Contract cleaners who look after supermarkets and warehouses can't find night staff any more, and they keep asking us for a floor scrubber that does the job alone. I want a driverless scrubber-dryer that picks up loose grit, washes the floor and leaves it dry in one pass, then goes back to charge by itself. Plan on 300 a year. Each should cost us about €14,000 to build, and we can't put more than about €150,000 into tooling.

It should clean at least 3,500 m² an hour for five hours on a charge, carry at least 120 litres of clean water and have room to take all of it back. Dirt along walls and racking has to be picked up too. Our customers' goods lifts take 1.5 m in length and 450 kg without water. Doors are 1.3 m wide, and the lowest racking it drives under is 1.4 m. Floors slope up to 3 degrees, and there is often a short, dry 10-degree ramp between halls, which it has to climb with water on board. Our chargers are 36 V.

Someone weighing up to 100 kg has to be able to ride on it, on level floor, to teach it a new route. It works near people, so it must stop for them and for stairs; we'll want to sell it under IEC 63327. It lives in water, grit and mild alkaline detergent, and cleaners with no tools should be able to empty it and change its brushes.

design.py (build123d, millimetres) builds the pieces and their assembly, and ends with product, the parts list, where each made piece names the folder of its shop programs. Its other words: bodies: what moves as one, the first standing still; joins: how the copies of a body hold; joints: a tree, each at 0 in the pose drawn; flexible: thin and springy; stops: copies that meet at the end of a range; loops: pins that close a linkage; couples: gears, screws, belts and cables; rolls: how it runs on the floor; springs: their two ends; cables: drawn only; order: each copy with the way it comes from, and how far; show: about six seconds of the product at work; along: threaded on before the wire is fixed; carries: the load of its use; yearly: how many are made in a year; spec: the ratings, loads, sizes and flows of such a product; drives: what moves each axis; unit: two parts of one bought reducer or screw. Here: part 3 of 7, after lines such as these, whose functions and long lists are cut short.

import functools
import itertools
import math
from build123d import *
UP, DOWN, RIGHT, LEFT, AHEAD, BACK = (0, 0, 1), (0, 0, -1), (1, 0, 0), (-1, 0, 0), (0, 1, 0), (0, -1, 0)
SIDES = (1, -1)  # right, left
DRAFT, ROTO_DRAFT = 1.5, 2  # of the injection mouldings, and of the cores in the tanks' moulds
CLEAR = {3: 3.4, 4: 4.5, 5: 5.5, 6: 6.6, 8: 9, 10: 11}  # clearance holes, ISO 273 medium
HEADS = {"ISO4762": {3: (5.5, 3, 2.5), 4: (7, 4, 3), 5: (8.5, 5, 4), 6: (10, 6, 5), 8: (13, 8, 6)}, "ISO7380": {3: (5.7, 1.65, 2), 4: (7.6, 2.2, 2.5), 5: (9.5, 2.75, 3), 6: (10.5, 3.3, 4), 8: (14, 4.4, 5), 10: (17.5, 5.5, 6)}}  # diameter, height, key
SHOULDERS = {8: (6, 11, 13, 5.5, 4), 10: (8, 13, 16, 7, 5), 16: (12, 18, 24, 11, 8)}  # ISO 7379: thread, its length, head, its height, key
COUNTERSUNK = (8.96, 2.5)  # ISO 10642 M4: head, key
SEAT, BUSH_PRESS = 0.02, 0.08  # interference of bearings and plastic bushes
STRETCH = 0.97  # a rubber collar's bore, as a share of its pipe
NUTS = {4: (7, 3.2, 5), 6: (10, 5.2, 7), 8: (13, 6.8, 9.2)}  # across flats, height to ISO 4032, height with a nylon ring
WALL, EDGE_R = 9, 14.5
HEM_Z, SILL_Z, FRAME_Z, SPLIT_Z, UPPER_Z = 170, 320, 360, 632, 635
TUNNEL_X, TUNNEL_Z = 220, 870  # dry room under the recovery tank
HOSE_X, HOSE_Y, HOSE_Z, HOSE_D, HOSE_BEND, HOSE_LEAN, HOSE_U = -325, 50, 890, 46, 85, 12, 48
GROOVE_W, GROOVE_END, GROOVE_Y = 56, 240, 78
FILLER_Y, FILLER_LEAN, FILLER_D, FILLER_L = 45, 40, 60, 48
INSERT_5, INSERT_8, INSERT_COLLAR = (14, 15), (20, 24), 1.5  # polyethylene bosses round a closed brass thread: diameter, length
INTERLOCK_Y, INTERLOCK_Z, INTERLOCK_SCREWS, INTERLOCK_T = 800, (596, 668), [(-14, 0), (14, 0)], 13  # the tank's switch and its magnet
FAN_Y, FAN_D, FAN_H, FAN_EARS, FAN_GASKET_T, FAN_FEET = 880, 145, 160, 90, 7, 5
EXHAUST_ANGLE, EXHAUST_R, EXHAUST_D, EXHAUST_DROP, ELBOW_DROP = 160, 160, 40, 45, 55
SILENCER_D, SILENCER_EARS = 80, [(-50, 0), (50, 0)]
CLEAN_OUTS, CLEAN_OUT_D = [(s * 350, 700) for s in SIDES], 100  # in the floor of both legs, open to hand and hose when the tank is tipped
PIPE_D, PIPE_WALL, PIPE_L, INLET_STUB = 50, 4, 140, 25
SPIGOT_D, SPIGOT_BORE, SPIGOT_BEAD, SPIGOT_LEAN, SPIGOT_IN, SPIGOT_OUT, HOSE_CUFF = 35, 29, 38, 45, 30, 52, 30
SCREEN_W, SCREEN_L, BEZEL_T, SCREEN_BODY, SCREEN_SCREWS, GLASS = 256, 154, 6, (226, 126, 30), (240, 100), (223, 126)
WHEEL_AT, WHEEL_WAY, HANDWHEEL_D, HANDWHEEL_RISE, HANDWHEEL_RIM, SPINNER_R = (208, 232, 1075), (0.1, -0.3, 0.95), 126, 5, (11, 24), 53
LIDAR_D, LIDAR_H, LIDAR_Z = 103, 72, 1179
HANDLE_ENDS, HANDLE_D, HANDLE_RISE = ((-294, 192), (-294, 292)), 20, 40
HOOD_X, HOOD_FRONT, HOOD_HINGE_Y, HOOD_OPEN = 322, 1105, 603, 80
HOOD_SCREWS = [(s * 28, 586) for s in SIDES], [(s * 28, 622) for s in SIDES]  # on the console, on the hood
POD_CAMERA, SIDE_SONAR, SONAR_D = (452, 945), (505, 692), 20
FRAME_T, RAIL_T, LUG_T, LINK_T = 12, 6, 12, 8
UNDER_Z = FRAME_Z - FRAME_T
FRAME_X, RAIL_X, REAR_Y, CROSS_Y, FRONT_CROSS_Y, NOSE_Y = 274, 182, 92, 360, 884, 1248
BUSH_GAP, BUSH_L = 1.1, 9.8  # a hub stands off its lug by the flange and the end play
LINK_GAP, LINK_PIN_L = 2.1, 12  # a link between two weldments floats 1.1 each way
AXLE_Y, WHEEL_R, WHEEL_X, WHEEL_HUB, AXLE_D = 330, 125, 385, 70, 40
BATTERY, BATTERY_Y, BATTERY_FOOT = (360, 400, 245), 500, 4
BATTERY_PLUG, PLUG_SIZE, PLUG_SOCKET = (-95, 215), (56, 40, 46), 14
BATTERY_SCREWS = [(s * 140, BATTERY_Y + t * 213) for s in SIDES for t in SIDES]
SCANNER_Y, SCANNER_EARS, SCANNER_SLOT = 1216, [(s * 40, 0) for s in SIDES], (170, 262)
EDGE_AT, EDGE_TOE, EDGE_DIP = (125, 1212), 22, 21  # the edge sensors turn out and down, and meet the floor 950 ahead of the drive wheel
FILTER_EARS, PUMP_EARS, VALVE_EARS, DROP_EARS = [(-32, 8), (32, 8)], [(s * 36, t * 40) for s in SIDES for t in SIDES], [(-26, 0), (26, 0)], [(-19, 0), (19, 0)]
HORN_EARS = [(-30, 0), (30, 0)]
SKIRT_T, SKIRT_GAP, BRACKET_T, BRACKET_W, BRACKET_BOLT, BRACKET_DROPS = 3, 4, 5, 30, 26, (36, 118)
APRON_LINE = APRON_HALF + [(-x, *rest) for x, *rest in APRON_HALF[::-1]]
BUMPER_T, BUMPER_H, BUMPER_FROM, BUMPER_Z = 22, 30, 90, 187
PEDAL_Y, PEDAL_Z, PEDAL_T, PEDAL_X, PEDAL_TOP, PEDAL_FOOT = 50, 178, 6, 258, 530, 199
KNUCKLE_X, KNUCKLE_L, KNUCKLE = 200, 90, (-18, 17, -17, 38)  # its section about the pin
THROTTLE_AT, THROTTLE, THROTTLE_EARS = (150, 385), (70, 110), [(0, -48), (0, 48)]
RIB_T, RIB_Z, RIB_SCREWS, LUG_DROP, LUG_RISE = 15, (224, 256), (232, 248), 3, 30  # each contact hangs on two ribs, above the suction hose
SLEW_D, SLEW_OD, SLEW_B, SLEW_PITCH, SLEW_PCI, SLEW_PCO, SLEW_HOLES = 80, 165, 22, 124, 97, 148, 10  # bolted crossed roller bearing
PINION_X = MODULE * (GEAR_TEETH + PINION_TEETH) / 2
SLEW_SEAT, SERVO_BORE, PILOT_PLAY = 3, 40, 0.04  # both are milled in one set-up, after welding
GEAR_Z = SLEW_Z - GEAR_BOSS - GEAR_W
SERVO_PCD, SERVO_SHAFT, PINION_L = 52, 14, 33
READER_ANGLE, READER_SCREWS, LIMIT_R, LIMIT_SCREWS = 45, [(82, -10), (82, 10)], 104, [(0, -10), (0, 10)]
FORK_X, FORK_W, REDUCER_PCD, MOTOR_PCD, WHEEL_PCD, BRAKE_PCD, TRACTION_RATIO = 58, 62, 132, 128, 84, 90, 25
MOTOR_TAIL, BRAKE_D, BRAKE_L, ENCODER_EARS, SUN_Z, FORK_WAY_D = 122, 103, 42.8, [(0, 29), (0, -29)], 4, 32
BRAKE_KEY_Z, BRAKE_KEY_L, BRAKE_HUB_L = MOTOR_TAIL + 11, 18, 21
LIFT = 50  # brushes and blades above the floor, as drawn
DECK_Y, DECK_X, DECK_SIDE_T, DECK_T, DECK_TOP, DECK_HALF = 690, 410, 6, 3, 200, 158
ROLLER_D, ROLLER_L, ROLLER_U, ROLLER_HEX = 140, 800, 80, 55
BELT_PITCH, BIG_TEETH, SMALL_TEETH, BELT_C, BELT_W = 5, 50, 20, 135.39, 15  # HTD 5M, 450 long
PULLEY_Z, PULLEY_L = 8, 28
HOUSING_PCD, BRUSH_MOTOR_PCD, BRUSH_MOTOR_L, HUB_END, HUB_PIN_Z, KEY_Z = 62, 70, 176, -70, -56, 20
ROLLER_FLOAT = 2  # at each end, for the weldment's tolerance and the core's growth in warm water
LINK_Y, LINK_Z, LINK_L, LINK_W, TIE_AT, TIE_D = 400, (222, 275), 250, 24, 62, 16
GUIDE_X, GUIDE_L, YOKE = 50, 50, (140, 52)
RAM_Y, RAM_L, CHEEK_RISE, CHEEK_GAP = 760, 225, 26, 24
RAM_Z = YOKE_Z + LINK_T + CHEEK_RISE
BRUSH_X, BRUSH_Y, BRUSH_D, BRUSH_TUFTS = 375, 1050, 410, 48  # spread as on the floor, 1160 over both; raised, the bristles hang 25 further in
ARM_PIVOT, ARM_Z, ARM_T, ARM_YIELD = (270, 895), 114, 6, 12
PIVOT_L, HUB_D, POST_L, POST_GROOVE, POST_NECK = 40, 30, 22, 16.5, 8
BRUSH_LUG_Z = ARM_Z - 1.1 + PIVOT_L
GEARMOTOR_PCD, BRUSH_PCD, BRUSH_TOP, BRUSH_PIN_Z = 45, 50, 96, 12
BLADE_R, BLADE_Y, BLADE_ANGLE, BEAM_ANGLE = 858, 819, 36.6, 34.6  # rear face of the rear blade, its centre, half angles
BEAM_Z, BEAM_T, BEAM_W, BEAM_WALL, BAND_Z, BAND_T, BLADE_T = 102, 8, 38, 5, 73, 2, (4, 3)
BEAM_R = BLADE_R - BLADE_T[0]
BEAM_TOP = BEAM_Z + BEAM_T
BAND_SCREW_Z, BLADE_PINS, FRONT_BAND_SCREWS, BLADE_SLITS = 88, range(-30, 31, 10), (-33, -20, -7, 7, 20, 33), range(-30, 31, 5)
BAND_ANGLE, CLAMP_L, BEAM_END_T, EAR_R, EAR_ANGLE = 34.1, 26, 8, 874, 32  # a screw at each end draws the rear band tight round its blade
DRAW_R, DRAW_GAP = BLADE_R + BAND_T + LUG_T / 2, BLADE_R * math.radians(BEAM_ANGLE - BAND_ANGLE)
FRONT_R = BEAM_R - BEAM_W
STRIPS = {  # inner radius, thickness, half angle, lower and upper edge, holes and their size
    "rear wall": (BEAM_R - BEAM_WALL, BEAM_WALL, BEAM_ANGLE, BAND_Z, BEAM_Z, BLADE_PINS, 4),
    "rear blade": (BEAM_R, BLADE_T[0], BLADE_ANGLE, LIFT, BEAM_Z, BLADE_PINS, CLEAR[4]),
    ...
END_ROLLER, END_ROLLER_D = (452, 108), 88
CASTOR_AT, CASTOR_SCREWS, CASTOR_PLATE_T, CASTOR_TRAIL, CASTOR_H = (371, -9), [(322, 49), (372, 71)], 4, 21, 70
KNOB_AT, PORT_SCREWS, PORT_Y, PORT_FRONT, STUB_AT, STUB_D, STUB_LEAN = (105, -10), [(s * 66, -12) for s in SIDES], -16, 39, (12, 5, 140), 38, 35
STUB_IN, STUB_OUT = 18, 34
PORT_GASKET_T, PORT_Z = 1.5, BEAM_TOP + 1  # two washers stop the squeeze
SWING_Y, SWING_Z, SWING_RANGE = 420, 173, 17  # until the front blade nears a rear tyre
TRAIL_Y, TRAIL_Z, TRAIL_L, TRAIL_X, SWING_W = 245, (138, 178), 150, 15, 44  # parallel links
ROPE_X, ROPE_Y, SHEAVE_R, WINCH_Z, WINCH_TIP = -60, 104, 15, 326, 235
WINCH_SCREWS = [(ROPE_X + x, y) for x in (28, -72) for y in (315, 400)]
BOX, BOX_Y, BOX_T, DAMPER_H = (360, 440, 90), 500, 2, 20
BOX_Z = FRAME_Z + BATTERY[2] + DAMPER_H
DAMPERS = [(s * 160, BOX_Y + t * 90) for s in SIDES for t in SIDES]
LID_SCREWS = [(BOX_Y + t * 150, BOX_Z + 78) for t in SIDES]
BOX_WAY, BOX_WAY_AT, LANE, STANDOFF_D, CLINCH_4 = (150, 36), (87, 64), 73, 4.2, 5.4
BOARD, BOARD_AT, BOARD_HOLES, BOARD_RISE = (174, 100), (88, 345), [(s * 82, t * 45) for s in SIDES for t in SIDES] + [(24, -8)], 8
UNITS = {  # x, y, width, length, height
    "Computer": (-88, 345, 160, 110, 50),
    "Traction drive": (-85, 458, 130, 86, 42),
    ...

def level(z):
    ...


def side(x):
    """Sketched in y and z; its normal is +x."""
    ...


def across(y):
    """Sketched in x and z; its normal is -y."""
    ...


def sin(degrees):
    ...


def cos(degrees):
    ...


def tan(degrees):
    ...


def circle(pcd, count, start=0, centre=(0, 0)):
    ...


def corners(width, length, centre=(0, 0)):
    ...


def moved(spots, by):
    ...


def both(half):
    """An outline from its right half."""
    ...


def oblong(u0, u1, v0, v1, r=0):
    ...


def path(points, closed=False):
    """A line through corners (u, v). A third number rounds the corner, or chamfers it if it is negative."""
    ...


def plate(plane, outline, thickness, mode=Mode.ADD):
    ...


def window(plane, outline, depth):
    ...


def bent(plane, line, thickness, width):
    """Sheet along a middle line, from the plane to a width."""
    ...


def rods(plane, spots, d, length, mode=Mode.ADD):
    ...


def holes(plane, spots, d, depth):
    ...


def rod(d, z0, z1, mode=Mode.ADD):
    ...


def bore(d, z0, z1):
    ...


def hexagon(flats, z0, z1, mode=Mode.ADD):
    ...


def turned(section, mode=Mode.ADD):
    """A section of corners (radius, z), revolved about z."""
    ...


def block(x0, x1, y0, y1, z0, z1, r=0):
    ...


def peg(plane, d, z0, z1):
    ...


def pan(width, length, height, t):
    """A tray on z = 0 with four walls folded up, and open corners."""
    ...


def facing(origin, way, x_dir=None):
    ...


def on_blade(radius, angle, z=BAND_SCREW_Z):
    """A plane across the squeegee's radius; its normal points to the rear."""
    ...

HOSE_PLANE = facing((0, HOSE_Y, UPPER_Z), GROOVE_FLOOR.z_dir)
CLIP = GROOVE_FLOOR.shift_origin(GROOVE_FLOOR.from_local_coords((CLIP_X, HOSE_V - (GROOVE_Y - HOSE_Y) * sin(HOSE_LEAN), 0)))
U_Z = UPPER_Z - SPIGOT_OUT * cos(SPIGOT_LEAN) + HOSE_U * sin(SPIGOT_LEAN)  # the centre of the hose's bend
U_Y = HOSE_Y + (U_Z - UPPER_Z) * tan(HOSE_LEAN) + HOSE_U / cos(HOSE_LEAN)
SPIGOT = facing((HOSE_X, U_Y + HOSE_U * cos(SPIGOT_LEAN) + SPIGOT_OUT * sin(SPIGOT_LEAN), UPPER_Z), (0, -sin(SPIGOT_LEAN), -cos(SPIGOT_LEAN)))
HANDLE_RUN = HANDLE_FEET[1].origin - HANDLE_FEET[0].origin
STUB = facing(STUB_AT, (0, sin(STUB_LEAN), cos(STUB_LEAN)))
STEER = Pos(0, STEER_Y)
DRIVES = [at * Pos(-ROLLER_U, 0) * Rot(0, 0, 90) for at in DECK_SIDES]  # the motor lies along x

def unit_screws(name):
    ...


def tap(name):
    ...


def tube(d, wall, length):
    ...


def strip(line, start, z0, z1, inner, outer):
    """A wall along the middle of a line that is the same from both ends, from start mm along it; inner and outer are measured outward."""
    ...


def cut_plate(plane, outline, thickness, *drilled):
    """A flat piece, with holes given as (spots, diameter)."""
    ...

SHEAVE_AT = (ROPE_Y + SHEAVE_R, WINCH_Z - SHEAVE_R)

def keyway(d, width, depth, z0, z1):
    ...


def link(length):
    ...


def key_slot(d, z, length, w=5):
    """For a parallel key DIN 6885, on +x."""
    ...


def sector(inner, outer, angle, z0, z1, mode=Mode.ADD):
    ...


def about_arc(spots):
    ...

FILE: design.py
def make_beam():
    with BuildPart() as beam:
        sector(FRONT_R, EAR_R, BEAM_ANGLE, BEAM_Z, BEAM_TOP)
        sector(BLADE_R, EAR_R + 1, EAR_ANGLE, BEAM_Z, BEAM_TOP, Mode.SUBTRACT)  # leaves a ledge over the blade, and an ear at each end
        plate(level(BEAM_Z), oblong(-60, 60, -10 - BLADE_Y, PORT_FRONT + 2 - BLADE_Y, 10), BEAM_T)  # the port's floor
        holes(level(BEAM_Z), about_arc([END_ROLLER, KNOB_AT]), 8, BEAM_T)
        holes(level(BEAM_Z), about_arc(CASTOR_SCREWS), 6, BEAM_T)
        holes(level(BEAM_Z), about_arc(PORT_SCREWS[:1]), 5, BEAM_T)
        window(level(BEAM_Z), oblong(-50, 50, PORT_Y - BLADE_Y - 11, PORT_Y - BLADE_Y + 11, 8), BEAM_T)
    return beam.part


def arc_strip(name):
    """A rolled strip with its holes, and for the front blade the slits that let the water in."""
    inner, t, angle, low, high, screws, d = STRIPS[name]
    with BuildPart() as piece:
        sector(inner, inner + t, angle, low, high)
        for a in screws:
            add(peg(on_blade(inner, a), d, -1, t + 1).moved(Pos(0, -BLADE_Y)), mode=Mode.SUBTRACT)
        if name == "front blade":
            add([Rot(0, 0, a) * block(-3, 3, -inner - t - 1, 1 - inner, low - 1, low + 14) for a in BLADE_SLITS], mode=Mode.SUBTRACT)
    return piece.part


def make_rear_wall():
    return arc_strip("rear wall")


def make_front_wall():
    return arc_strip("front wall")


def make_rear_blade():
    return arc_strip("rear blade")


def make_front_blade():
    return arc_strip("front blade")


def make_rear_band():
    return arc_strip("rear band")


def make_front_band():
    return arc_strip("front band")


def make_beam_end():
    slot = [(-BEAM_R + 0.3, BAND_Z), (-BEAM_R + 0.3, BEAM_Z), (-BLADE_R - 0.3, BEAM_Z), (-BLADE_R - 0.3, BAND_Z)]  # the blade runs on through it
    edge = [(-FRONT_R, BEAM_TOP), (-FRONT_R, BAND_Z), *slot, (-EAR_R, BAND_Z, 4), (-EAR_R, BEAM_TOP)]
    return cut_plate(side(0), edge, BEAM_END_T, ([(-DRAW_R, BAND_SCREW_Z)], CLEAR[6]))


def band_clamp_blank():
    return cut_plate(level(-LUG_T / 2), oblong(-CLAMP_L / 2, CLAMP_L / 2, BAND_Z - BAND_SCREW_Z, BEAM_Z - 1 - BAND_SCREW_Z, 2), LUG_T)


def make_band_clamp():
    with BuildPart() as clamp:
        add(band_clamp_blank())
        holes(side(-CLAMP_L / 2), [(0, 0)], 6, CLAMP_L)
    return clamp.part


def make_castor_plate():
    (x, y), (a, b) = CASTOR_AT, CASTOR_SCREWS
    edge = [(a[0] - 20, a[1] + 4, 10), (x - 14, y - 18, 16), (x + 20, y - 12, 16), (b[0] + 12, b[1] + 18, 10)]
    return cut_plate(level(0), edge, CASTOR_PLATE_T, (CASTOR_SCREWS, CLEAR[6]), ([CASTOR_AT], CLEAR[8]))


def port_rim(t):
    return oblong(t - 57, 57 - t, PORT_Y - 17 + t, PORT_FRONT - t, 10 - t)


def make_port_gasket():
    with BuildPart() as gasket:
        plate(level(BEAM_TOP), port_rim(-1.5), PORT_GASKET_T)
        window(level(BEAM_TOP), port_rim(4.5), PORT_GASKET_T)
    return gasket.part


def port_body(t=0):
    """With t, the room inside a wall of that thickness."""
    with BuildPart() as body:
        extrude(level(PORT_Z) * Face(path(port_rim(t), True)), STUB_AT[2] - PORT_Z - t, dir=UP, taper=DRAFT)
        fillet(body.edges().group_by(Axis.Z)[-1], 7 - t)
        if not t:
            plate(level(PORT_Z), oblong(-74, 74, PORT_Y - 7, PORT_Y + 16, 8), 3)
    return body.part


def port_shell():
    with BuildPart() as shell:
        add(port_body())
        add(port_body(3), mode=Mode.SUBTRACT)
        holes(level(PORT_Z), PORT_SCREWS, CLEAR[5], 3)
    return shell.part


def make_port():
    with BuildPart() as port:
        add(port_shell())
        add(peg(STUB, STUB_D, -STUB_IN, STUB_IN), mode=Mode.SUBTRACT)
    return port.part


def make_port_stub():
    return tube(STUB_D, 2.5, STUB_IN + STUB_OUT)  # for the suction hose of 38 bore


def make_carrier():
    x, y = KNOB_AT
    slot = [(x - 4.5, y - 17, 2), (x - 4.5, y + 4.5, 4.5), (x + 4.5, y + 4.5, 4.5), (x + 4.5, y - 17, 2)]  # open to the rear: a squeegee that hooks on something pulls out
    edge = both([(77, 42, 10), (77, y - 17, 6), *slot, (x + 26, y - 17, 10), (x + 26, 30, 20), (76, TRAIL_Y - TRAIL_L + 36, 14)])
    return cut_plate(level(BEAM_TOP), edge, RAIL_T, ([(ROPE_X, ROPE_Y)], 6))


def make_carrier_cheek():
    y, low = TRAIL_Y - TRAIL_L, BEAM_TOP + RAIL_T
    return cut_plate(side(0), [(y - 24, low), (y + 30, low), (y + 13, TRAIL_Z[1] + 13, 12), (y - 13, TRAIL_Z[1] + 13, 12)], LUG_T, ([(y, z) for z in TRAIL_Z], 8))


def make_swing_cheek():
    y, (low, high) = TRAIL_Y, TRAIL_Z
    return cut_plate(side(0), [(y - 14, low - 14, 12), (y + 14, low - 14, 12), (y + 65, SWING_Z - 10, 6), (y + 65, high + 14, 6), (y - 14, high + 14, 12)], LUG_T, ([(y, z) for z in TRAIL_Z], 8))


def make_swing_arm():
    fork = TRAIL_Y + 65 - SWING_Y
    edge = both([(TRAIL_X, fork - 48), (TRAIL_X, fork), (SWING_W / 2, fork), (SWING_W / 2, SWING_W / 2, SWING_W / 2 - 1)])
    return cut_plate(level(0), edge, ARM_T, ([(0, 0)], HUB_D + 0.3))


def make_trail_link():
    return link(TRAIL_L)


def make_trail_tie():
    return tube(TIE_D, 2, 2 * (TRAIL_X + LUG_T + LINK_GAP))


def make_sheave():
    r = SHEAVE_R
    with BuildPart() as sheave:  # for the 3 mm rope
        turned([(5.03, 0), (r + 4, 0), (r + 4, 2.9), (r - 1.6, 2.9), (r - 1.6, 6.9), (r + 4, 6.9), (r + 4, BUSH_L), (5.03, BUSH_L)])
    return sheave.part


# Electronics box


def box_way(grow=0):
    return [(*spot, 6 + grow) for spot in corners(BOX_WAY[0] + 2 * grow, BOX_WAY[1] + 2 * grow)]


def make_box():
    width, length, height = BOX
    floor = [(spots, CLEAR[4]) for name, (x, y, *size) in UNITS.items() for spots in [moved(unit_screws(name), (x, y))]] + [(DAMPERS, CLEAR[6]), (moved(BOARD_HOLES, BOARD_AT), STANDOFF_D)]
    with BuildPart() as box:
        pan(*BOX, BOX_T)
        for spots, d in floor:
            holes(level(0), moved(spots, (0, -BOX_Y)), d, BOX_T)
        holes(side(-width / 2), moved(LID_SCREWS, (-BOX_Y, -BOX_Z)), CLINCH_4, width)
        for s in SIDES:  # the cables leave through both end walls
            window(across(length / 2), moved(box_way(), (s * BOX_WAY_AT[0], BOX_WAY_AT[1])), length)
    return box.part


def make_box_lid():
    width, length, height = BOX
    t = BOX_T
    with BuildPart() as lid:
        bent(across(length / 2), both([(width / 2 + t / 2, height - 24), (width / 2 + t / 2, height + 3 + t / 2, 1.5 * t)]), t, length)
        holes(side(-width), moved(LID_SCREWS, (-BOX_Y, -BOX_Z)), CLEAR[4], 2 * width)
        for x in range(-120, 121, 30):  # vents
            window(level(height), oblong(x - 3, x + 3, -60, 60, 3), 10)
    return lid.part


def make_controller_board():
    return cut_plate(level(0), corners(*BOARD), 1.6, (BOARD_HOLES, 3.2))


# Standard parts, to their sizes


@functools.cache
def screw(standard, d, length):
    head, height, key = HEADS[standard][d]
    with BuildPart() as piece:
        crown = [(head / 2, height, -0.1 * d)] if standard == "ISO4762" else [(head / 2, 0.2 * height), (0.42 * head, 0.68 * height, 0.3 * d), (0.62 * key, height)]
        turned([(0, -length), (d / 2, -length, -0.1 * d), (d / 2, 0), (head / 2, 0), *crown, (0, height)])
        hexagon(key, 0.4 * height, height, Mode.SUBTRACT)
    return piece.part


def countersunk_screw(length):
    head, key = COUNTERSUNK
    with BuildPart() as piece:
        turned([(0, -length), (2, -length, -0.4), (2, 2 - head / 2), (head / 2, 0), (0, 0)])
        hexagon(key, -1.5, 0, Mode.SUBTRACT)
    return piece.part


@functools.cache
def shoulder_screw(d, length):
    thread, run, head, height, key = SHOULDERS[d]
    with BuildPart() as piece:
        turned([(0, -run), (thread / 2, -run, -0.6), (thread / 2, 0), (d / 2, 0), (d / 2, length), (head / 2, length), (head / 2, length + height, -0.6), (0, length + height)])
        hexagon(key, length + 0.4 * height, length + height, Mode.SUBTRACT)
    return piece.part


def bush(d, length):
    """Its flange lies on z = 0 to 1, and its body above."""
    r = (d + 2 + BUSH_PRESS) / 2
    with BuildPart() as piece:
        turned([(d / 2 + 0.025, 0), (d / 2 + 4, 0), (d / 2 + 4, 1), (r, 1), (r, length, -0.4), (d / 2 + 0.025, length)])
    return piece.part


def grommet(hole, t):
    """It is pushed into a hole of a plate that lies under z = 0."""
    r = hole / 2
    return lathed((r - 1.5, -t, 0.5), (r + 0.2, -t, -0.5), (r + 0.2, 0), (r + 2.5, 0), (r + 2.5, 2, 1), (r - 1.5, 2, 0.5))


def cable_entry():
    with BuildPart() as piece:  # its lips grip the cables
        plate(level(-BOX_T), box_way(0.2), BOX_T)
        plate(level(0), box_way(2.5), 2)
        window(level(-BOX_T), moved(corners(BOX_WAY[0] - 4, 3), (0, LANE - BOX_WAY_AT[1])), BOX_T + 2)
    return piece.part


def nut(d, flats=None, height=None):
    with BuildPart() as piece:
        hexagon(flats or NUTS[d][0], 0, height or NUTS[d][1])
        bore(d, 0, 20)
    return piece.part


def lock_nut(d):
    flats, height, overall = NUTS[d]
    with BuildPart() as piece:
        add(nut(d))
        turned([(d / 2, height), (0.47 * flats, height), (0.47 * flats, overall, 0.1 * flats), (d / 2, overall)])
    return piece.part


def washer(d, outside, t):
    return tube(outside, (outside - d) / 2, t)


def clinch_nut(d, shank, body, height):
    with BuildPart() as piece:
        turned([(d / 2, -0.9), (shank / 2, -0.9), (shank / 2, 0), (body / 2, 0), (body / 2, height), (d / 2, height)])
    return piece.part


def insert(name, d, length, collar):
    with BuildPart() as piece:
        turned([(0, -length), (d / 2 + SEAT, -length, -1), (d / 2 + SEAT, 0), (0, 0)])  # it melts in as it is spun
        if collar:
            rod(11, 0, collar)
        tap(name)
    return piece.part


def bearing_ring(d, outside, width, inner):
    middle = (d + outside) / 4
    rim, ball = d / 2 + 0.16 * (outside - d), width / 4
    with BuildPart() as piece:
        if inner:
            turned([(d / 2, 0), (rim, 0), (rim, ball), (rim - 1, ball + 1), (rim - 1, 3 * ball - 1), (rim, 3 * ball), (rim, width), (d / 2, width)])
        else:  # with its balls and seals
            turned([(rim + 0.1, 0.4), (2 * middle - rim, 0.4), (2 * middle - rim, 0), (outside / 2, 0, -0.3), (outside / 2, width, -0.3), (2 * middle - rim, width), (2 * middle - rim, width - 0.4), (rim + 0.1, width - 0.4), (rim + 0.1, 3 * ball), (rim - 0.9, 3 * ball - 1), (rim - 0.9, ball + 1), (rim + 0.1, ball)])
    return piece.part


def key(length, w=5):
    return cut_plate(side(-0.6 * w), oblong(-w / 2, w / 2, -length / 2, length / 2, w / 2), w)


def pin(d, length):
    with BuildPart() as piece:
        turned([(0, 0), (d / 2, 0, -0.1 * d), (d / 2, length, -0.1 * d), (0, length)])
    return piece.part


def set_screw():
    with BuildPart() as piece:
        turned([(0, -6), (2, -6, -0.45), (2, 0), (0, 0)])
        hexagon(2, -2.3, 0, Mode.SUBTRACT)
    return piece.part


def lathed(*section):
    with BuildPart() as piece:
        turned(section)
    return piece.part


def rubber_mount(name, d, height, thread, stud):
    with BuildPart() as piece:
        turned([(0, -stud), (thread / 2, -stud), (thread / 2, 0), (d / 2, 0), (d / 2, 2), (0.45 * d, height / 2, d), (d / 2, height - 2), (d / 2, height), (0, height)])
        if name:
            tap(name)
    return piece.part


def knob(d, lobes, height, thread, stud):
    with BuildPart() as piece:
        rod(thread, -stud, 0)
        rod(2.2 * thread, 0, height / 2)
        rod(d, height / 2, height)
        holes(level(height / 2), circle(1.16 * d, lobes, 180 / lobes), 1.75 * d / lobes + 0.1 * d, height)
        fillet(piece.edges().filter_by(Axis.Z).filter_by(lambda e: e.center().Z > height / 2), 0.07 * d)
        fillet(piece.edges().group_by(Axis.Z)[-1], 0.04 * d)
    return piece.part


def eye_bolt():
    with BuildPart() as piece:
        turned([(0, -6), (3, -6), (3, 0), (8, 0), (6, 6), (0, 6)])
        add(Solid.make_torus(10, 3, Plane((0, 0, 16), RIGHT, AHEAD)))
    return piece.part


# Bought units: each is drawn by its outside


def slew_ring(inner):
    p, h, c = SLEW_PITCH / 2, 6.2, SLEW_B / 2
    with BuildPart() as piece:
        if inner:  # its rollers are drawn as a ridge
            turned([(SLEW_D / 2, 0, -1), (p - 0.25, 0), (p - 0.25, c - h), (p, c - h), (p + h, c), (p, c + h), (p - 0.25, c + h), (p - 0.25, SLEW_B), (SLEW_D / 2, SLEW_B, -1)])
            tap("Slew inner ring")
        else:
            turned([(p + 0.25, 0), (SLEW_OD / 2, 0, -1), (SLEW_OD / 2, SLEW_B, -1), (p + 0.25, SLEW_B), (p + 0.25, c + h), (p + 0.25 + h, c), (p + 0.25, c - h)])
            holes(level(0), circle(SLEW_PCO, SLEW_HOLES), CLEAR[5], SLEW_B)
            holes(level(0), circle(SLEW_PCO, SLEW_HOLES), 9.5, 5.4)
    return piece.part


def steering_servo():
    with BuildPart() as piece:
        rod(SERVO_BORE, -5, 0)
        plate(level(0), oblong(-30, 30, -30, 30, 6), 16)
        rod(60, 16, 78)  # planetary head
        plate(level(78), oblong(-30, 30, -30, 30, -7), 92)  # motor
        turned([(0, 170), (27, 170), (27, 196, 4), (0, 196)])  # encoder
        plate(level(140), oblong(-12, 12, -44, -29, 3), 26)  # plugs
        bore(17.1, -5, 30)
        tap("Steering servo")
    return piece.part


def servo_shaft():
    low = GEAR_Z - FRAME_Z
    with BuildPart() as piece:
        turned([(0, low + 1.5), (SERVO_SHAFT / 2, low + 1.5, -0.5), (SERVO_SHAFT / 2, low + PINION_L), (8.5, low + PINION_L), (8.5, 29.9), (0, 29.9)])
        key_slot(SERVO_SHAFT, low + PINION_L / 2, 25)
        tap("Servo shaft")
    return piece.part


def encoder_reader():
    with BuildPart() as piece:
        plate(across(15), [(74, 0), (90, 0), (90, 4), (76, 4), (76, 32), (41.2, 32), (41.2, 18), (72, 18), (72, 0)], 30)
        holes(level(0), READER_SCREWS, CLEAR[4], 4)
    return piece.part


def limit_switch():
    return cut_plate(level(0), oblong(-7, 7, -15, 15, 2), 12, (LIMIT_SCREWS, CLEAR[4]))


def reducer_case():
    with BuildPart() as piece:
        turned([(45.05, -21), (60, -21, -2), (60, FORK_X - 14), (75, FORK_X - 14, -1), (75, FORK_X, -1), (50.05, FORK_X), (50.05, 22), (13, 22), (13, 10.1), (45.05, 10.1)])
        tap("Reducer case")
    return piece.part


def reducer_output():
    with BuildPart() as piece:
        turned([(0, -44), (30, -44, -1), (30, -38), (52, -38), (52, -21.1), (45, -21.1), (45, 10), (12.5, 10), (12.5, -10.5), (0, -10.5)])
        tap("Reducer output")
    return piece.part


def reducer_sun():
    with BuildPart() as piece:
        add(tube(24, (10 + SEAT) / 2, 28))
        keyway(14, 5, 2.3, 0, 28)
    return piece.part


def traction_rotor():
    end = MOTOR_TAIL + BRAKE_L + 12
    with BuildPart() as piece:
        turned([(0, SUN_Z - 14), (7, SUN_Z - 14, -0.5), (7, 35.1), (28, 35.1), (28, MOTOR_TAIL - 13.1), (7, MOTOR_TAIL - 13.1), (7, end), (0, end)])
        key_slot(14, SUN_Z, 20)
        key_slot(14, BRAKE_KEY_Z, BRAKE_KEY_L)
    return piece.part

def traction_motor():
    face = FORK_X + LUG_T
    with BuildPart() as piece:
        turned([(7.05, 22), (50, 22, -1), (50, MOTOR_TAIL, -2), (7.05, MOTOR_TAIL), (7.05, MOTOR_TAIL - 13), (28.5, MOTOR_TAIL - 13), (28.5, 35), (7.05, 35)])
        for x, y in circle(MOTOR_PCD, 4, 45):
            add(Rot(0, 0, math.degrees(math.atan2(y, x))) * Solid.extrude(level(face) * Face(path(oblong(45, MOTOR_PCD / 2 + 9, -11, 11, 8), True)), (0, 0, 8)))
        plate(level(face + 14), oblong(-22, 22, 48, 68, 4), 34)  # terminal box
        holes(level(face), circle(MOTOR_PCD, 4, 45), CLEAR[6], 8)
        tap("Traction motor")
    return piece.part


def brake():
    r, z = BRAKE_D / 2, MOTOR_TAIL
    room = [(7.5, z + BRAKE_HUB_L + 1), (15.5, z + BRAKE_HUB_L + 1), (15.5, z + 7.1), (38.5, z + 7.1), (38.5, z)]  # for the hub and its disc
    with BuildPart() as piece:
        turned([*room, (r, z), (r, z + 7), (r - 2, z + 7), (r - 2, z + 13), (r, z + 13), (r, z + BRAKE_L, -1), (7.5, z + BRAKE_L)])
        rods(side(r - 2), [(0, z + 28)], 8, 30)  # the hand release, which latches, to push the machine
        rods(side(r + 26), [(0, z + 28)], 16, 18)
        holes(level(z), circle(BRAKE_PCD, 3), 5.3, BRAKE_L)
        tap("Brake")
    return piece.part


def brake_hub():
    r, z = (14 - SEAT) / 2, MOTOR_TAIL
    with BuildPart() as piece:  # the lined disc slides on the hub's teeth; they are drawn as one
        turned([(r, z + 0.1, -0.5), (38, z + 0.1), (38, z + 7), (15, z + 7), (15, z + BRAKE_HUB_L), (r, z + BRAKE_HUB_L)])
        keyway(14, 5, 2.3, z, z + BRAKE_HUB_L)  # DIN 6885
    return piece.part


def shaft_encoder():
    z = MOTOR_TAIL + BRAKE_L
    with BuildPart() as piece:
        turned([(0, z + 14), (7.1, z + 14), (7.1, z), (23, z), (23, z + 18, 2), (0, z + 18)])
        for s in SIDES:
            plate(level(z), oblong(-6, 6, *sorted((s * 20, s * 34)), 2), 2)
        holes(level(z), ENCODER_EARS, CLEAR[3], 2)
    return piece.part


def drive_rim():
    with BuildPart() as piece:
        turned([(30.03, -46), (60, -46, 6), (96, -36, 6), (104, -36), (104, 38), (98, 38), (96, -28, 4), (58, -38, 4), (30.03, -38)])
        holes(level(-46), circle(WHEEL_PCD, 6), CLEAR[8], 8)
    return piece.part


def tyre(z0, z1):
    return lathed((104, z0), (WHEEL_R, z0, 9), (WHEEL_R, z1, 9), (104, z1))


def wheel_centre():
    w, r = WHEEL_HUB, (52 - SEAT) / 2
    return lathed((r, 0), (36, 0, -1), (38, 26, 6), (96, 28, 6), (98, 5), (104, 5), (104, w - 5), (98, w - 5), (96, w - 30, 6), (38, w - 28, 6), (36, w, -1), (r, w), (r, w - 15), (23, w - 15), (23, 15), (r, 15))


def ram_eye(z):
    rods(side(-11.8), [(0, z)], 22, 23.6)
    holes(side(-12), [(0, z)], 10.2, 24)


def ram_case():
    with BuildPart() as piece:
        plate(level(15), oblong(-22, 22, -60, 22, 21), 30)  # gearbox
        rods(level(45), [(0, -38)], 36, 66)  # motor
        turned([(0, 45), (16.5, 45), (16.5, RAM_L - 44), (18, RAM_L - 44), (18, RAM_L - 30), (0, RAM_L - 30)])
        plate(level(0), oblong(-11.8, 11.8, -11, 11), 15)
        ram_eye(0)
        bore(20.1, 46, RAM_L)
    return piece.part


def ram_rod():
    with BuildPart() as piece:
        rod(20, 46.5, RAM_L - 6)
        ram_eye(RAM_L)
    return piece.part


def winch_case():
    ears = moved(WINCH_SCREWS, (-ROPE_X, 0))
    with BuildPart() as piece:
        plate(level(UNDER_Z - WINCH_Z - 4), oblong(-82, 38, ears[0][1] - 12, ears[1][1] + 12, 6), 4)
        plate(across(425), oblong(-64, 20, -22, 22, 18), 35)  # gearbox
        rods(across(390), [(0, 0)], 41, 390 - WINCH_TIP - 22)
        rods(across(390), [(-43, 0)], 41, 66)  # motor
        holes(level(UNDER_Z - WINCH_Z - 4), ears, CLEAR[6], 4)
        holes(across(380), [(0, 0)], 20.1, 200)
    return piece.part


def winch_rod():
    with BuildPart() as piece:
        rods(across(380), [(0, 0)], 20, 380 - WINCH_TIP)
        holes(side(-10), [(WINCH_TIP + 10, 0)], 6.4, 20)
    return piece.part


def gas_eye(z):
    rods(side(-BUSH_L / 2), [(0, z)], 18, BUSH_L)
    holes(side(-5), [(0, z)], 8.1, 10)


def gas_tube(d, rod_d, length, neck=24):
    with BuildPart() as piece:
        plate(level(0), oblong(-BUSH_L / 2, BUSH_L / 2, -7, 7), neck)
        turned([(0, neck), (d / 2, neck, 3), (d / 2, length, 2), (rod_d / 2 + 0.05, length), (rod_d / 2 + 0.05, length - 8), (d / 2 - 1.5, length - 8), (d / 2 - 1.5, neck + 4), (0, neck + 4)])
        gas_eye(0)
    return piece.part


def gas_rod(d, rod_d, length, span, stroke):
    piston = length - 8 - stroke  # it meets the rod's guide at the end of the stroke
    with BuildPart() as piece:
        turned([(0, piston - 8), (d / 2 - 1.55, piston - 8), (d / 2 - 1.55, piston), (rod_d / 2, piston), (rod_d / 2, span - 20), (0, span - 20)])
        plate(level(span - 22), oblong(-BUSH_L / 2, BUSH_L / 2, -7, 7), 22)
        gas_eye(span)
    return piece.part


def roller_motor():
    z, end = -DECK_SIDE_T, -DECK_SIDE_T - BRUSH_MOTOR_L
    with BuildPart() as piece:
        turned([(5.05, z + 3), (20, z + 3, -0.5), (20, z), (48, z, -1), (48, z - 18), (46, z - 18), (46, end + 30), (48, end + 30), (48, end, 5), (0, end), (0, end + 15), (28.5, end + 15), (28.5, z - 20), (5.05, z - 20)])
        tap("Roller motor")
    return piece.part


def roller_rotor():
    with BuildPart() as piece:
        turned([(0, 9.1 - BRUSH_MOTOR_L), (28, 9.1 - BRUSH_MOTOR_L), (28, -26.1), (5, -26.1), (5, PULLEY_Z + PULLEY_L, -0.5), (0, PULLEY_Z + PULLEY_L)])
        key_slot(10, KEY_Z, 20, 3)
    return piece.part


def pulley(name, count, d, hub):
    r = count * BELT_PITCH / (2 * math.pi) - 0.57
    with BuildPart() as piece:
        turned([(d / 2, 0), (hub / 2, 0), (hub / 2, 8), (r + 2.7, 8), (r + 2.7, 9.5), (r, 9.5), (r, PULLEY_L - 1.5), (r + 2.7, PULLEY_L - 1.5), (r + 2.7, PULLEY_L), (d / 2, PULLEY_L)])
        holes(level(9.5), circle(2 * (r - 0.6), count), 3.05, PULLEY_L - 11)
        keyway(d, *((5, 2.3) if d > 12 else (3, 1.4)), 0, PULLEY_L)
        tap(name)
    return piece.part


def belt():
    big, small = [count * BELT_PITCH / (2 * math.pi) for count in (BIG_TEETH, SMALL_TEETH)]
    a = math.degrees(math.asin((big - small) / BELT_C))

    def loop(h):
        ends = [(Vector(x + r * sin(a), r * cos(a)), Vector(x + s * r, 0), Vector(x + r * sin(a), -r * cos(a))) for x, r, s in ((0, big + h, -1), (BELT_C, small + h, 1))]
        return Wire([*[Edge.make_three_point_arc(*end) for end in ends], *[Edge.make_line(ends[0][k], ends[1][k]) for k in (0, 2)]])

    with BuildPart() as piece:  # its teeth are left out
        extrude(Face(loop(1.2), [loop(-0.57)]), BELT_W, dir=UP)
    return piece.part


def roller_brush():
    half, r, socket = ROLLER_L / 2, ROLLER_D / 2, DECK_X + HUB_END - ROLLER_FLOAT
    with BuildPart() as piece:
        rod(84, -half, half)
        for k in range(12):  # rows of tufts
            add(Rot(0, 0, 30 * k) * Solid.extrude(level(-half) * Face(path([(40, -4), (r - 0.5, -8), (r, 0), (r - 0.5, 8), (40, 4)], True)), (0, 0, ROLLER_L)))
        for s in SIDES:
            hexagon(ROLLER_HEX + 0.2, *sorted((s * socket, s * half)), Mode.SUBTRACT)
        bore(44, -half, half)
    return piece.part


def brush_gearmotor():
    with BuildPart() as piece:
        turned([(6.05, -3), (11, -3), (11, 0), (30, 0, -1), (30, 62), (28.5, 62), (28.5, 148), (30, 148), (30, 160, 3), (0, 160), (0, 30), (6.05, 30)])
        tap("Brush gearmotor")
    return piece.part


def gearmotor_shaft():
    low = BRUSH_TOP - ARM_Z - ARM_T
    with BuildPart() as piece:
        turned([(0, low), (6, low, -0.5), (6, 29.9), (0, 29.9)])
        holes(side(-7), [(0, low + BRUSH_PIN_Z)], 4, 14)
        tap("Gearmotor shaft")
    return piece.part


def side_brush():
    drop = BRUSH_TOP - LIFT
    root, tip = Vector(58, 0, -12), Vector(BRUSH_D / 2 - 1.5, 0, 9 - drop)
    tuft = Solid.make_cone(3.2, 9, (tip - root).length, Plane(root, z_dir=tip - root))
    with BuildPart() as piece:
        turned([(34, -20), (66, -20, 4), (72, 0, 4), (CLEAR[5] / 2, 0), (CLEAR[5] / 2, -8), (34, -8)])
        add([Rot(0, 0, 360 * k / BRUSH_TUFTS) * tuft for k in range(BRUSH_TUFTS)])
        holes(level(-8), circle(BRUSH_PCD, 3, 90), CLEAR[6], 8)
    return piece.part


def wall_roller(d):
    return lathed((5.04, 0.1), (12, 0.1), (12, 1), (d / 2, 1, 5), (d / 2, 19.9, 6), (5.04, 19.9))


def castor_stem():
    with BuildPart() as piece:
        turned([(0, -14), (9, -14), (9, -11.1), (5, -11.1), (5, -4.9), (17, -4.9), (17, -2), (10, 0), (4, 0), (4, 15), (0, 15)])
    return piece.part


def castor_fork():
    axle = (-CASTOR_TRAIL, 25 - CASTOR_H)
    with BuildPart() as piece:
        rod(38, -11, -5)
        for x in (-13, 11):
            plate(side(x), [(13, -10), (-13, -10), (axle[0] - 9, axle[1] + 4, 6), (axle[0] - 2, axle[1] - 10, 6), (axle[0] + 12, axle[1], 6)], 2)
        rods(side(-15), [axle], 6, 30)
        bore(10.1, -11, 0)
    return piece.part


def drain_hose():
    turn = lambda a: Vector(HOSE_X, U_Y + HOSE_U * cos(a), U_Z - HOSE_U * sin(a))
    start, foot, rise = turn(SPIGOT_LEAN), turn(180 + HOSE_LEAN), HOSE_PLANE.y_dir
    height = (CLIP.origin - foot).dot(rise)
    line = Wire([Edge.make_line(SPIGOT.offset(SPIGOT_OUT - HOSE_CUFF).origin, start), Edge.make_three_point_arc(start, turn(120), foot), *(Plane(foot, RIGHT, HOSE_PLANE.z_dir) * path([(0, 0), (0, height, HOSE_BEND), (GROOVE_END - 14 - HOSE_X, height)])).edges()])
    station = lambda s: Plane(line.position_at(s / line.length), z_dir=line.tangent_at(s / line.length))
    end = station(line.length)
    with BuildPart() as piece:
        sweep(Face(Wire.make_circle(20, station(0)), [Wire.make_circle(STRETCH * SPIGOT_D / 2, station(0))]), line)
        add(SPIGOT.offset(SPIGOT_OUT).location * lathed((19, -11), (21.5, -11, -1), (21.5, -1, -1), (19, -1)))  # it swells over the bead
        add(peg(SPIGOT, STRETCH * SPIGOT_BEAD, SPIGOT_OUT - 9.5, SPIGOT_OUT - 2.5), mode=Mode.SUBTRACT)
        add([peg(station(s), HOSE_D, -2.2, 2.2) - peg(station(s), 38, -3, 3) for s in range(159, round(line.length) - 140, 9)])  # corrugations
        add(end.location * lathed((19, -135), (21, -135), (21, -36), (26, -36), (26, 0, 3), (0, 0), (0, -3), (19, -3)))  # cuff and cap
        add(Solid.make_torus(17, 2.5, Plane(end.offset(-22).origin + rise * 6 + HOSE_PLANE.z_dir * 22, RIGHT, HOSE_PLANE.z_dir)))  # the cap's strap
    return piece.part


def hose_clamp():
    with BuildPart() as piece:
        rod(40.4, 0, 9)
        plate(level(0), oblong(-11, 11, 19, 29, 2), 9)  # worm housing
        bore(39, 0, 9)
    return piece.part


def hose_clip():
    rise = (GROOVE_Y - HOSE_Y) * cos(HOSE_LEAN)
    with BuildPart() as clip:  # its lips spring over the hose's smooth cuff
        rods(side(-10), [(0, rise)], HOSE_D + 1, 20)
        plate(side(-10), oblong(-9, 9, INSERT_COLLAR, 8), 20)
        holes(side(-10), [(0, rise)], HOSE_D - 4, 20)
        window(side(-10), oblong(-30, 30, rise + 5, 80), 20)
        bore(CLEAR[5], 0, 10)
        bore(10.5, INSERT_COLLAR + 2, 12)
    return clip.part


def filler_cap():
    with BuildPart() as piece:
        turned([(0, -14), (35, -14), (35, 6, 3), (24, 8, 2), (22, 5), (0, 5)])
        rods(level(-10), circle(68, 6), 12, 13)
        bore(STRETCH * FILLER_D, -14, 0)
    return piece.part


def float_valve():
    with BuildPart() as piece:
        plate(level(0), oblong(-104, 29, -29, 29, 28), 20)
        rod(58, -20, 0)
        rods(level(-85), [(-75, 0)], 58, 85)  # the cage, in which the ball rises to its seat
        window(level(3), oblong(-96, 21, -21, 21, 20), 14)
        bore(STRETCH * PIPE_D, -20, 0)
        holes(level(0), [(0, 0), (-75, 0)], 36, 4)
        holes(level(-82), [(-75, 0)], 54, 82)
        for plane in (side(-110), across(35).shift_origin((-75, 35, 0))):
            window(plane, oblong(-12, 12, -76, -10, 4), 70)
        add(Solid.make_sphere(24, Plane((-75, 0, -58.2))))
    return piece.part


def basket():
    with BuildPart() as piece:
        turned([(STRETCH * PIPE_D / 2, -45), (55, -45, 4), (55, 40), (53.5, 40), (53.5, -43.5, 2.5), (28, -43.5), (28, -20), (STRETCH * PIPE_D / 2, -20)])
        holes(level(-46), circle(82, 16), 6, 4)
    return piece.part


def inlet_elbow():
    line = Plane.YZ * path([(0, 20), (0, -35, 34), (-60, -35)])
    with BuildPart() as piece:
        sweep(Face(Wire.make_circle(28, level(20)), [Wire.make_circle(STRETCH * PIPE_D / 2, level(20))]), line)
    return piece.part


def fan_case():
    r = FAN_D / 2
    with BuildPart() as piece:
        turned([(22, 0), (r, 0, 6), (r, -72, 6), (48, -80), (46, -FAN_H, 8), (0, -FAN_H), (0, 10 - FAN_H), (20.1, 10 - FAN_H), (20.1, -70), (r - 6, -66), (r - 6, -4), (22, -4)])
        for x, y in circle(2 * FAN_EARS, 3, 90):
            add(Rot(0, 0, math.degrees(math.atan2(y, x))) * Solid.extrude(Face(path(oblong(r - 5, FAN_EARS + 10, -10, 10, 4), True)), (0, 0, -6)))
        rods(level(0), circle(2 * FAN_EARS, 3, 90), 16, FAN_FEET)
        stub = facing((0, 0, -EXHAUST_DROP), (cos(EXHAUST_ANGLE), sin(EXHAUST_ANGLE), 0))
        add(peg(stub, EXHAUST_D, r - 6, r + 26))
        add(peg(stub, EXHAUST_D - 6, r - 10, r + 26), mode=Mode.SUBTRACT)
        holes(level(-6), circle(2 * FAN_EARS, 3, 90), CLEAR[8], 12)
    return piece.part


def fan_rotor():
    stages = [corner for z in (-58, -39, -20) for corner in ((12, z), (62, z), (62, z + 9), (12, z + 12))]
    return lathed((0, 10.1 - FAN_H), (20, 10.1 - FAN_H), (20, -68), (12, -68), *stages, (0, -8))


def exhaust_elbow():
    start = FAN_D / 2 + 4
    line = Plane.XZ * path([(start, 0), (EXHAUST_R, 0, 34), (EXHAUST_R, -ELBOW_DROP)])
    with BuildPart() as piece:
        sweep(Face(Wire.make_circle(EXHAUST_D / 2 + 3, side(start)), [Wire.make_circle(STRETCH * EXHAUST_D / 2, side(start))]), line)
    return piece.part


def silencer():
    r, pipe, dock = SILENCER_D / 2, EXHAUST_D / 2, TUNNEL_Z - FAN_FEET - EXHAUST_DROP - ELBOW_DROP - FRAME_Z
    with BuildPart() as piece:  # the elbow seats in its funnel as the tank shuts; it blows out under the frame
        plate(level(0), oblong(-60, 60, -12, 12, 8), 4)
        turned([(0, -80), (pipe, -80, -1), (pipe, 0), (r, 0), (r, dock + 15, 3), (pipe + 13, dock + 15), (pipe + 2.3, dock), (pipe - 2, dock - 6), (0, dock - 6)])
        bore(EXHAUST_D - 4, -80, dock)
        holes(level(0), SILENCER_EARS, CLEAR[6], 4)
    return piece.part


def interlock():
    return cut_plate(level(0), oblong(-22, 22, -8, 33, 3), INTERLOCK_T, (INTERLOCK_SCREWS, CLEAR[5]))


def foot_throttle():
    w, l = THROTTLE
    with BuildPart() as piece:
        plate(level(0), [(*spot, 6) for spot in corners(w, l)], 3)
        plate(side(-w / 2), [(15 - l / 2, 3), (l / 2 - 15, 3), (l / 2 - 15, 26, 3), (15 - l / 2, 12, 3)], w)  # its treadle springs back
        holes(level(0), THROTTLE_EARS, CLEAR[4], 3)
    return piece.part


LUG_BARREL = facing((0, 10, -2.6), (0, sin(LUG_RISE), -cos(LUG_RISE)))


def cable_lug():
    with BuildPart() as piece:
        plate(level(-1.5), oblong(-5.5, 5.5, -5.5, 14, 3), 1.5)
        add(peg(LUG_BARREL, 8, 0, 14))
        bore(5.3, -1.5, 0)
    return piece.part


def hinge_half(moving):
    """A leaf of the hood's torque hinge, whose pin lies on x."""
    s, spots = (1, HOOD_SCREWS[1]) if moving else (-1, HOOD_SCREWS[0])
    with BuildPart() as piece:
        plate(level(-6.5), oblong(-40, 40, *sorted((s * 7, s * 28)), 3), 4)
        for x0, x1 in ((-40, -14.1), (14.1, 40)) if moving else ((-14, 14),):
            rods(side(x0), [(0, 0)], 13, x1 - x0)
            plate(level(-6.5), oblong(x0, x1, *sorted((0, s * 12))), 4)
        rods(side(-40), [(0, 0)], 6.05 if moving else 6, 80, Mode.SUBTRACT if moving else Mode.ADD)
        holes(level(-6.5), moved(spots, (0, -HOOD_HINGE_Y)), CLEAR[4 if moving else 5], 4)
    return piece.part


def screen():
    w, l, depth = SCREEN_BODY
    with BuildPart() as piece:
        plate(level(0), oblong(-SCREEN_W / 2, SCREEN_W / 2, -SCREEN_L / 2, SCREEN_L / 2, 6), BEZEL_T)
        plate(level(-depth), oblong(-w / 2, w / 2, -l / 2, l / 2, 7), depth)
        window(level(BEZEL_T - 1), corners(GLASS[0] + 2, GLASS[1] + 2), 1)
        tap("Screen")
    return piece.part


def panel_part(d, depth, *head):
    """A control that goes through a panel from outside, and takes a nut."""
    return lathed((0, -depth), (d / 2 - 1.5, -depth), (d / 2 - 1.5, -16), (d / 2, -16), (d / 2, 0), *head)


def bezel_sensor():
    return lathed((0, -12), (SONAR_D / 2 - 0.1, -12), (SONAR_D / 2 - 0.1, 0.2), (12, 0.2), (12, 1.7, 1), (0, 1.7))


def bung(hole):
    """The outside of a rubber bung, from its tip to the tank's face; its lip springs out behind the wall."""
    r = hole / 2
    return [(r - 0.5, -WALL - 5), (r + 1.5, -WALL - 0.5), (r + 0.7, -WALL - 0.5), (r + 0.7, 0)]


def clean_out_bung():
    r = CLEAN_OUT_D / 2
    return lathed((0, -WALL - 5), *bung(CLEAN_OUT_D), (r + 8, 0), (r + 8, 2.5), (r - 8, 2.5), (r - 8, -10), (6, -10), (10, 2.5, 2), (0, 2.5))


def level_switch(reach):
    return lathed((0, -reach - 15), (7.5, -reach - 15, 2), (7.5, 15 - reach, 2), (4, 15 - reach), (4, -WALL - 5), *bung(16), (12, 0), (12, 5, 1), (5, 5), (5, 12), (0, 12))


KEY_BLADE = [(4, -14), (4, -10), (2.5, -8.5), (2.5, -6.5), (4, -5), (4, 14)]  # the tumblers hold the key while it is on


def key_switch():
    with BuildPart() as piece:
        add(panel_part(22, 40, (14, 0), (14, 5, 2), (10, 5), (10, 8), (0, 8)))
        window(side(-2), both(KEY_BLADE), 4)
    return piece.part


def switch_key():
    return cut_plate(side(-2), both(KEY_BLADE + [(12, 18, 3), (12, 40, 5)]), 4)


def encoder_shaft():
    with BuildPart() as piece:
        turned([(0, -20), (5, -20), (5, HANDWHEEL_RISE + 17.5), (0, HANDWHEEL_RISE + 17.5)])
        window(level(HANDWHEEL_RISE), oblong(4, 6, -5, 5), 20)
        tap("Handwheel shaft")
    return piece.part


def lidar_base():
    with BuildPart() as piece:
        turned([(0, 0), (LIDAR_D / 2, 0, -1), (LIDAR_D / 2, 22), (0, 22)])
        tap("Lidar base")
    return piece.part


def grab_handle():
    half, r = HANDLE_RUN.length / 2, HANDLE_D / 2
    with BuildPart() as piece:
        line = Plane.XZ * path(both([(half, 0), (half, 6, 14), (half - 22, HANDLE_RISE - 4, 24)]))
        sweep(Face(Wire.make_circle(r, Plane((half, 0, 0)))), line)
        holes(level(0), [(s * half, 0) for s in SIDES], CLEAR[8], 6)
        holes(level(6), [(s * half, 0) for s in SIDES], 13.5, HANDLE_RISE)
    return piece.part


def camera():
    with BuildPart() as piece:
        plate(level(0), oblong(-45, 45, -12.5, 12.5, 12), 25)
        holes(level(25), [(x, 0) for x in (-28, -8, 12, 30)], 9, -1)
        tap("Camera")
    return piece.part


def scanner():
    with BuildPart() as piece:
        plate(level(-4), oblong(-47, 47, -12, 12, 5), 4)
        plate(level(-52), oblong(-30, 30, -30, 30, 6), 52)
        turned([(0, -88), (22, -88, 3), (27, -52), (0, -52)])
        holes(level(-4), SCANNER_EARS, CLEAR[4], 4)
    return piece.part


def eared(ears, *bodies):
    """A unit on a foot of 3 with holes for M4."""
    us, vs = zip(*ears)
    with BuildPart() as piece:
        plate(level(0), oblong(min(us) - 7, max(us) + 7, min(vs) - 7, max(vs) + 7, 5), 3)
        add(bodies)
        holes(level(0), ears, CLEAR[4], 3)
    return piece.part


def water_filter():
    return eared(FILTER_EARS, block(-22, 22, 10, 40, 2, 52, 4), peg(facing((0, 12, 28), BACK), 46, 0, 70), peg(facing((0, 25, 28), RIGHT), 12, -40, 40))


def pump():
    return eared(PUMP_EARS, block(-29, 29, 5, 45, 2, 60, 6), peg(facing((0, 6, 32), BACK), 54, 0, 76), peg(facing((0, 25, 28), RIGHT), 12, -46, 46))


def water_valve():
    return eared(VALVE_EARS, block(-16, 16, -14, 14, 2, 32, 3), peg(level(30), 26, 0, 24), peg(facing((0, 0, 18), RIGHT), 12, -19, 19))


def drop_sensor():
    return eared(DROP_EARS, block(-12, 12, -24, 12, 2, 18, 2))


def edge_sensor():
    return eared(DROP_EARS, Solid.extrude(side(-10) * Face(path([(14, 2), (14, 30, 2), (28 * tan(EDGE_DIP) - 15, 30, 2), (-15, 2)], True)), (20, 0, 0)))


def horn():
    return eared(HORN_EARS, lathed((0, 0), (22, 0), (22, 25, 3), (16, 25), (3, 19), (0, 19)))


def water_tap():
    with BuildPart() as piece:
        turned([(5, -WALL - 5), *bung(20), (15, 0), (15, 4), (12, 4), (12, 30), (6, 30), (6, 42), (5, 42)])
        add([peg(facing((0, 10, 17), AHEAD), 8, 0, 10), block(-4, 4, 19, 23, 10, 42, 1)])
    return piece.part


def battery():
    w, l, h = BATTERY
    with BuildPart() as piece:
        for s in SIDES:
            plate(level(0), moved(oblong(-20, 20, -l / 2 - 25, l / 2 + 25, 6), (s * BATTERY_SCREWS[0][0], 0)), BATTERY_FOOT)
        plate(level(0), oblong(-w / 2, w / 2, -l / 2, l / 2, 8), h)
        plate(across(l / 2), corners(PLUG_SIZE[0] + 6, PLUG_SIZE[1] + 6, BATTERY_PLUG), -PLUG_SOCKET)
        holes(level(0), moved(BATTERY_SCREWS, (0, -BATTERY_Y)), CLEAR[8], BATTERY_FOOT)
        tap("Battery")
    return piece.part


def battery_plug():
    w, h, l = PLUG_SIZE
    with BuildPart() as piece:
        plate(level(0), [(*spot, 4) for spot in corners(w, h)], l)
        holes(across(h), [(s * (w / 2 + 6), l - 16) for s in SIDES], 18, 2 * h)  # finger grips
    return piece.part


def electric_unit(name):
    x, y, width, length, height = UNITS[name]
    with BuildPart() as piece:
        plate(level(0), oblong(-width / 2, width / 2, -length / 2, length / 2, 3), height)
        if name.startswith(("Computer", "Converter")) or name.endswith("drive"):  # cooling ribs
            for u in range(-width // 2 + 8, width // 2 - 8, 10):
                window(level(height - 8), oblong(u, u + 5, 18 - length / 2, length / 2), 8)
        window(level(height - 4), oblong(6 - width / 2, width / 2 - 6, 3 - length / 2, 13 - length / 2), 4)  # its row of sockets
        tap(name)
    return piece.part


def safety_edge(start, z):
    with BuildPart() as piece:
        add(strip(APRON_LINE, start, z, z + BUMPER_H, SKIRT_T / 2, SKIRT_T / 2 + BUMPER_T))
    return piece.part


# Where every copy stands. Of pairs, the right, lower or rear one comes first; a screw's z is the way it comes from.

HERE, FLIP, ARC = [Pos()], Rot(180, 0, 0), Pos(0, BLADE_Y)


def on(frames, spots=((0, 0),), z=0, turn=Rot()):
    frames = frames if isinstance(frames, list) else [frames]
    return [Location(frame) * Pos(u, v, z) * turn for frame in frames for u, v in spots]


def under(frames, spots=((0, 0),), z=0):
    return on(frames, spots, z, FLIP)


def handed(x, y, z, way=RIGHT):
    return [facing((s * x, y, z), (s * way[0], *way[1:])).location for s in SIDES]


def upright(x, t, y=0, z=0):
    """Two plates of thickness t, with their inner faces at x and -x."""
    return [Pos(x, y, z), Pos(-x - t, y, z)]


def turned_over(z, t, x=0, y=0):
    """A flat piece, and the same piece turned over for the left side."""
    return [Pos(x, y, z), Pos(-x, y, z + t) * Rot(0, 180, 0)]


def pairs(*spots):
    return [(s * x, y) for s in SIDES for x, y in spots]


def between(a, b):
    return facing(a, Vector(b) - Vector(a)).location


PAD_X, CHEEK_X, SWING_LUG_Z = RAIL_X - LUG_T, TRAIL_X + LUG_T, SWING_Z - BUSH_GAP + PIVOT_L
DECK_PIVOTS = [[at for z in LINK_Z for at in handed(PAD_X, y, z, LEFT)] for y in (LINK_Y, LINK_Y + LINK_L)]
TRAIL_PIVOTS = [[at for z in TRAIL_Z for at in handed(CHEEK_X, y, z)] for y in (TRAIL_Y, TRAIL_Y - TRAIL_L)]
PEDAL_PIVOTS = [at for s, way in ((1, RIGHT), (-1, LEFT)) for at in handed(KNUCKLE_X + s * KNUCKLE_L / 2, PEDAL_Y, PEDAL_Z, way)]
ARM_PIVOTS, SWING_PIVOT = handed(*ARM_PIVOT, BRUSH_LUG_Z, DOWN), facing((0, SWING_Y, SWING_LUG_Z), DOWN).location
SHEAVE_PIVOT = facing((ROPE_X + 5, *SHEAVE_AT), LEFT).location
RAM, RAM_PINS = Pos(0, RAM_Y, RAM_Z + RAM_L) * FLIP, [facing((-CHEEK_GAP / 2 - LINK_T, RAM_Y, z), RIGHT).location for z in (RAM_Z, RAM_Z + RAM_L)]
GUIDES = handed(GUIDE_X, RAM_Y, DECK_TOP + LUG_T, UP)
WHEELS, BRUSHES = handed(WHEEL_X, AXLE_Y, WHEEL_R), handed(BRUSH_X, BRUSH_Y, ARM_Z + ARM_T, UP)
MOTORS, PINION, LEFT_RAIL = on(DRIVES, [(BELT_C, 0)]), STEER * Pos(PINION_X, 0, FRAME_Z), facing((-RAIL_X - RAIL_T, 0, 0), LEFT, BACK)
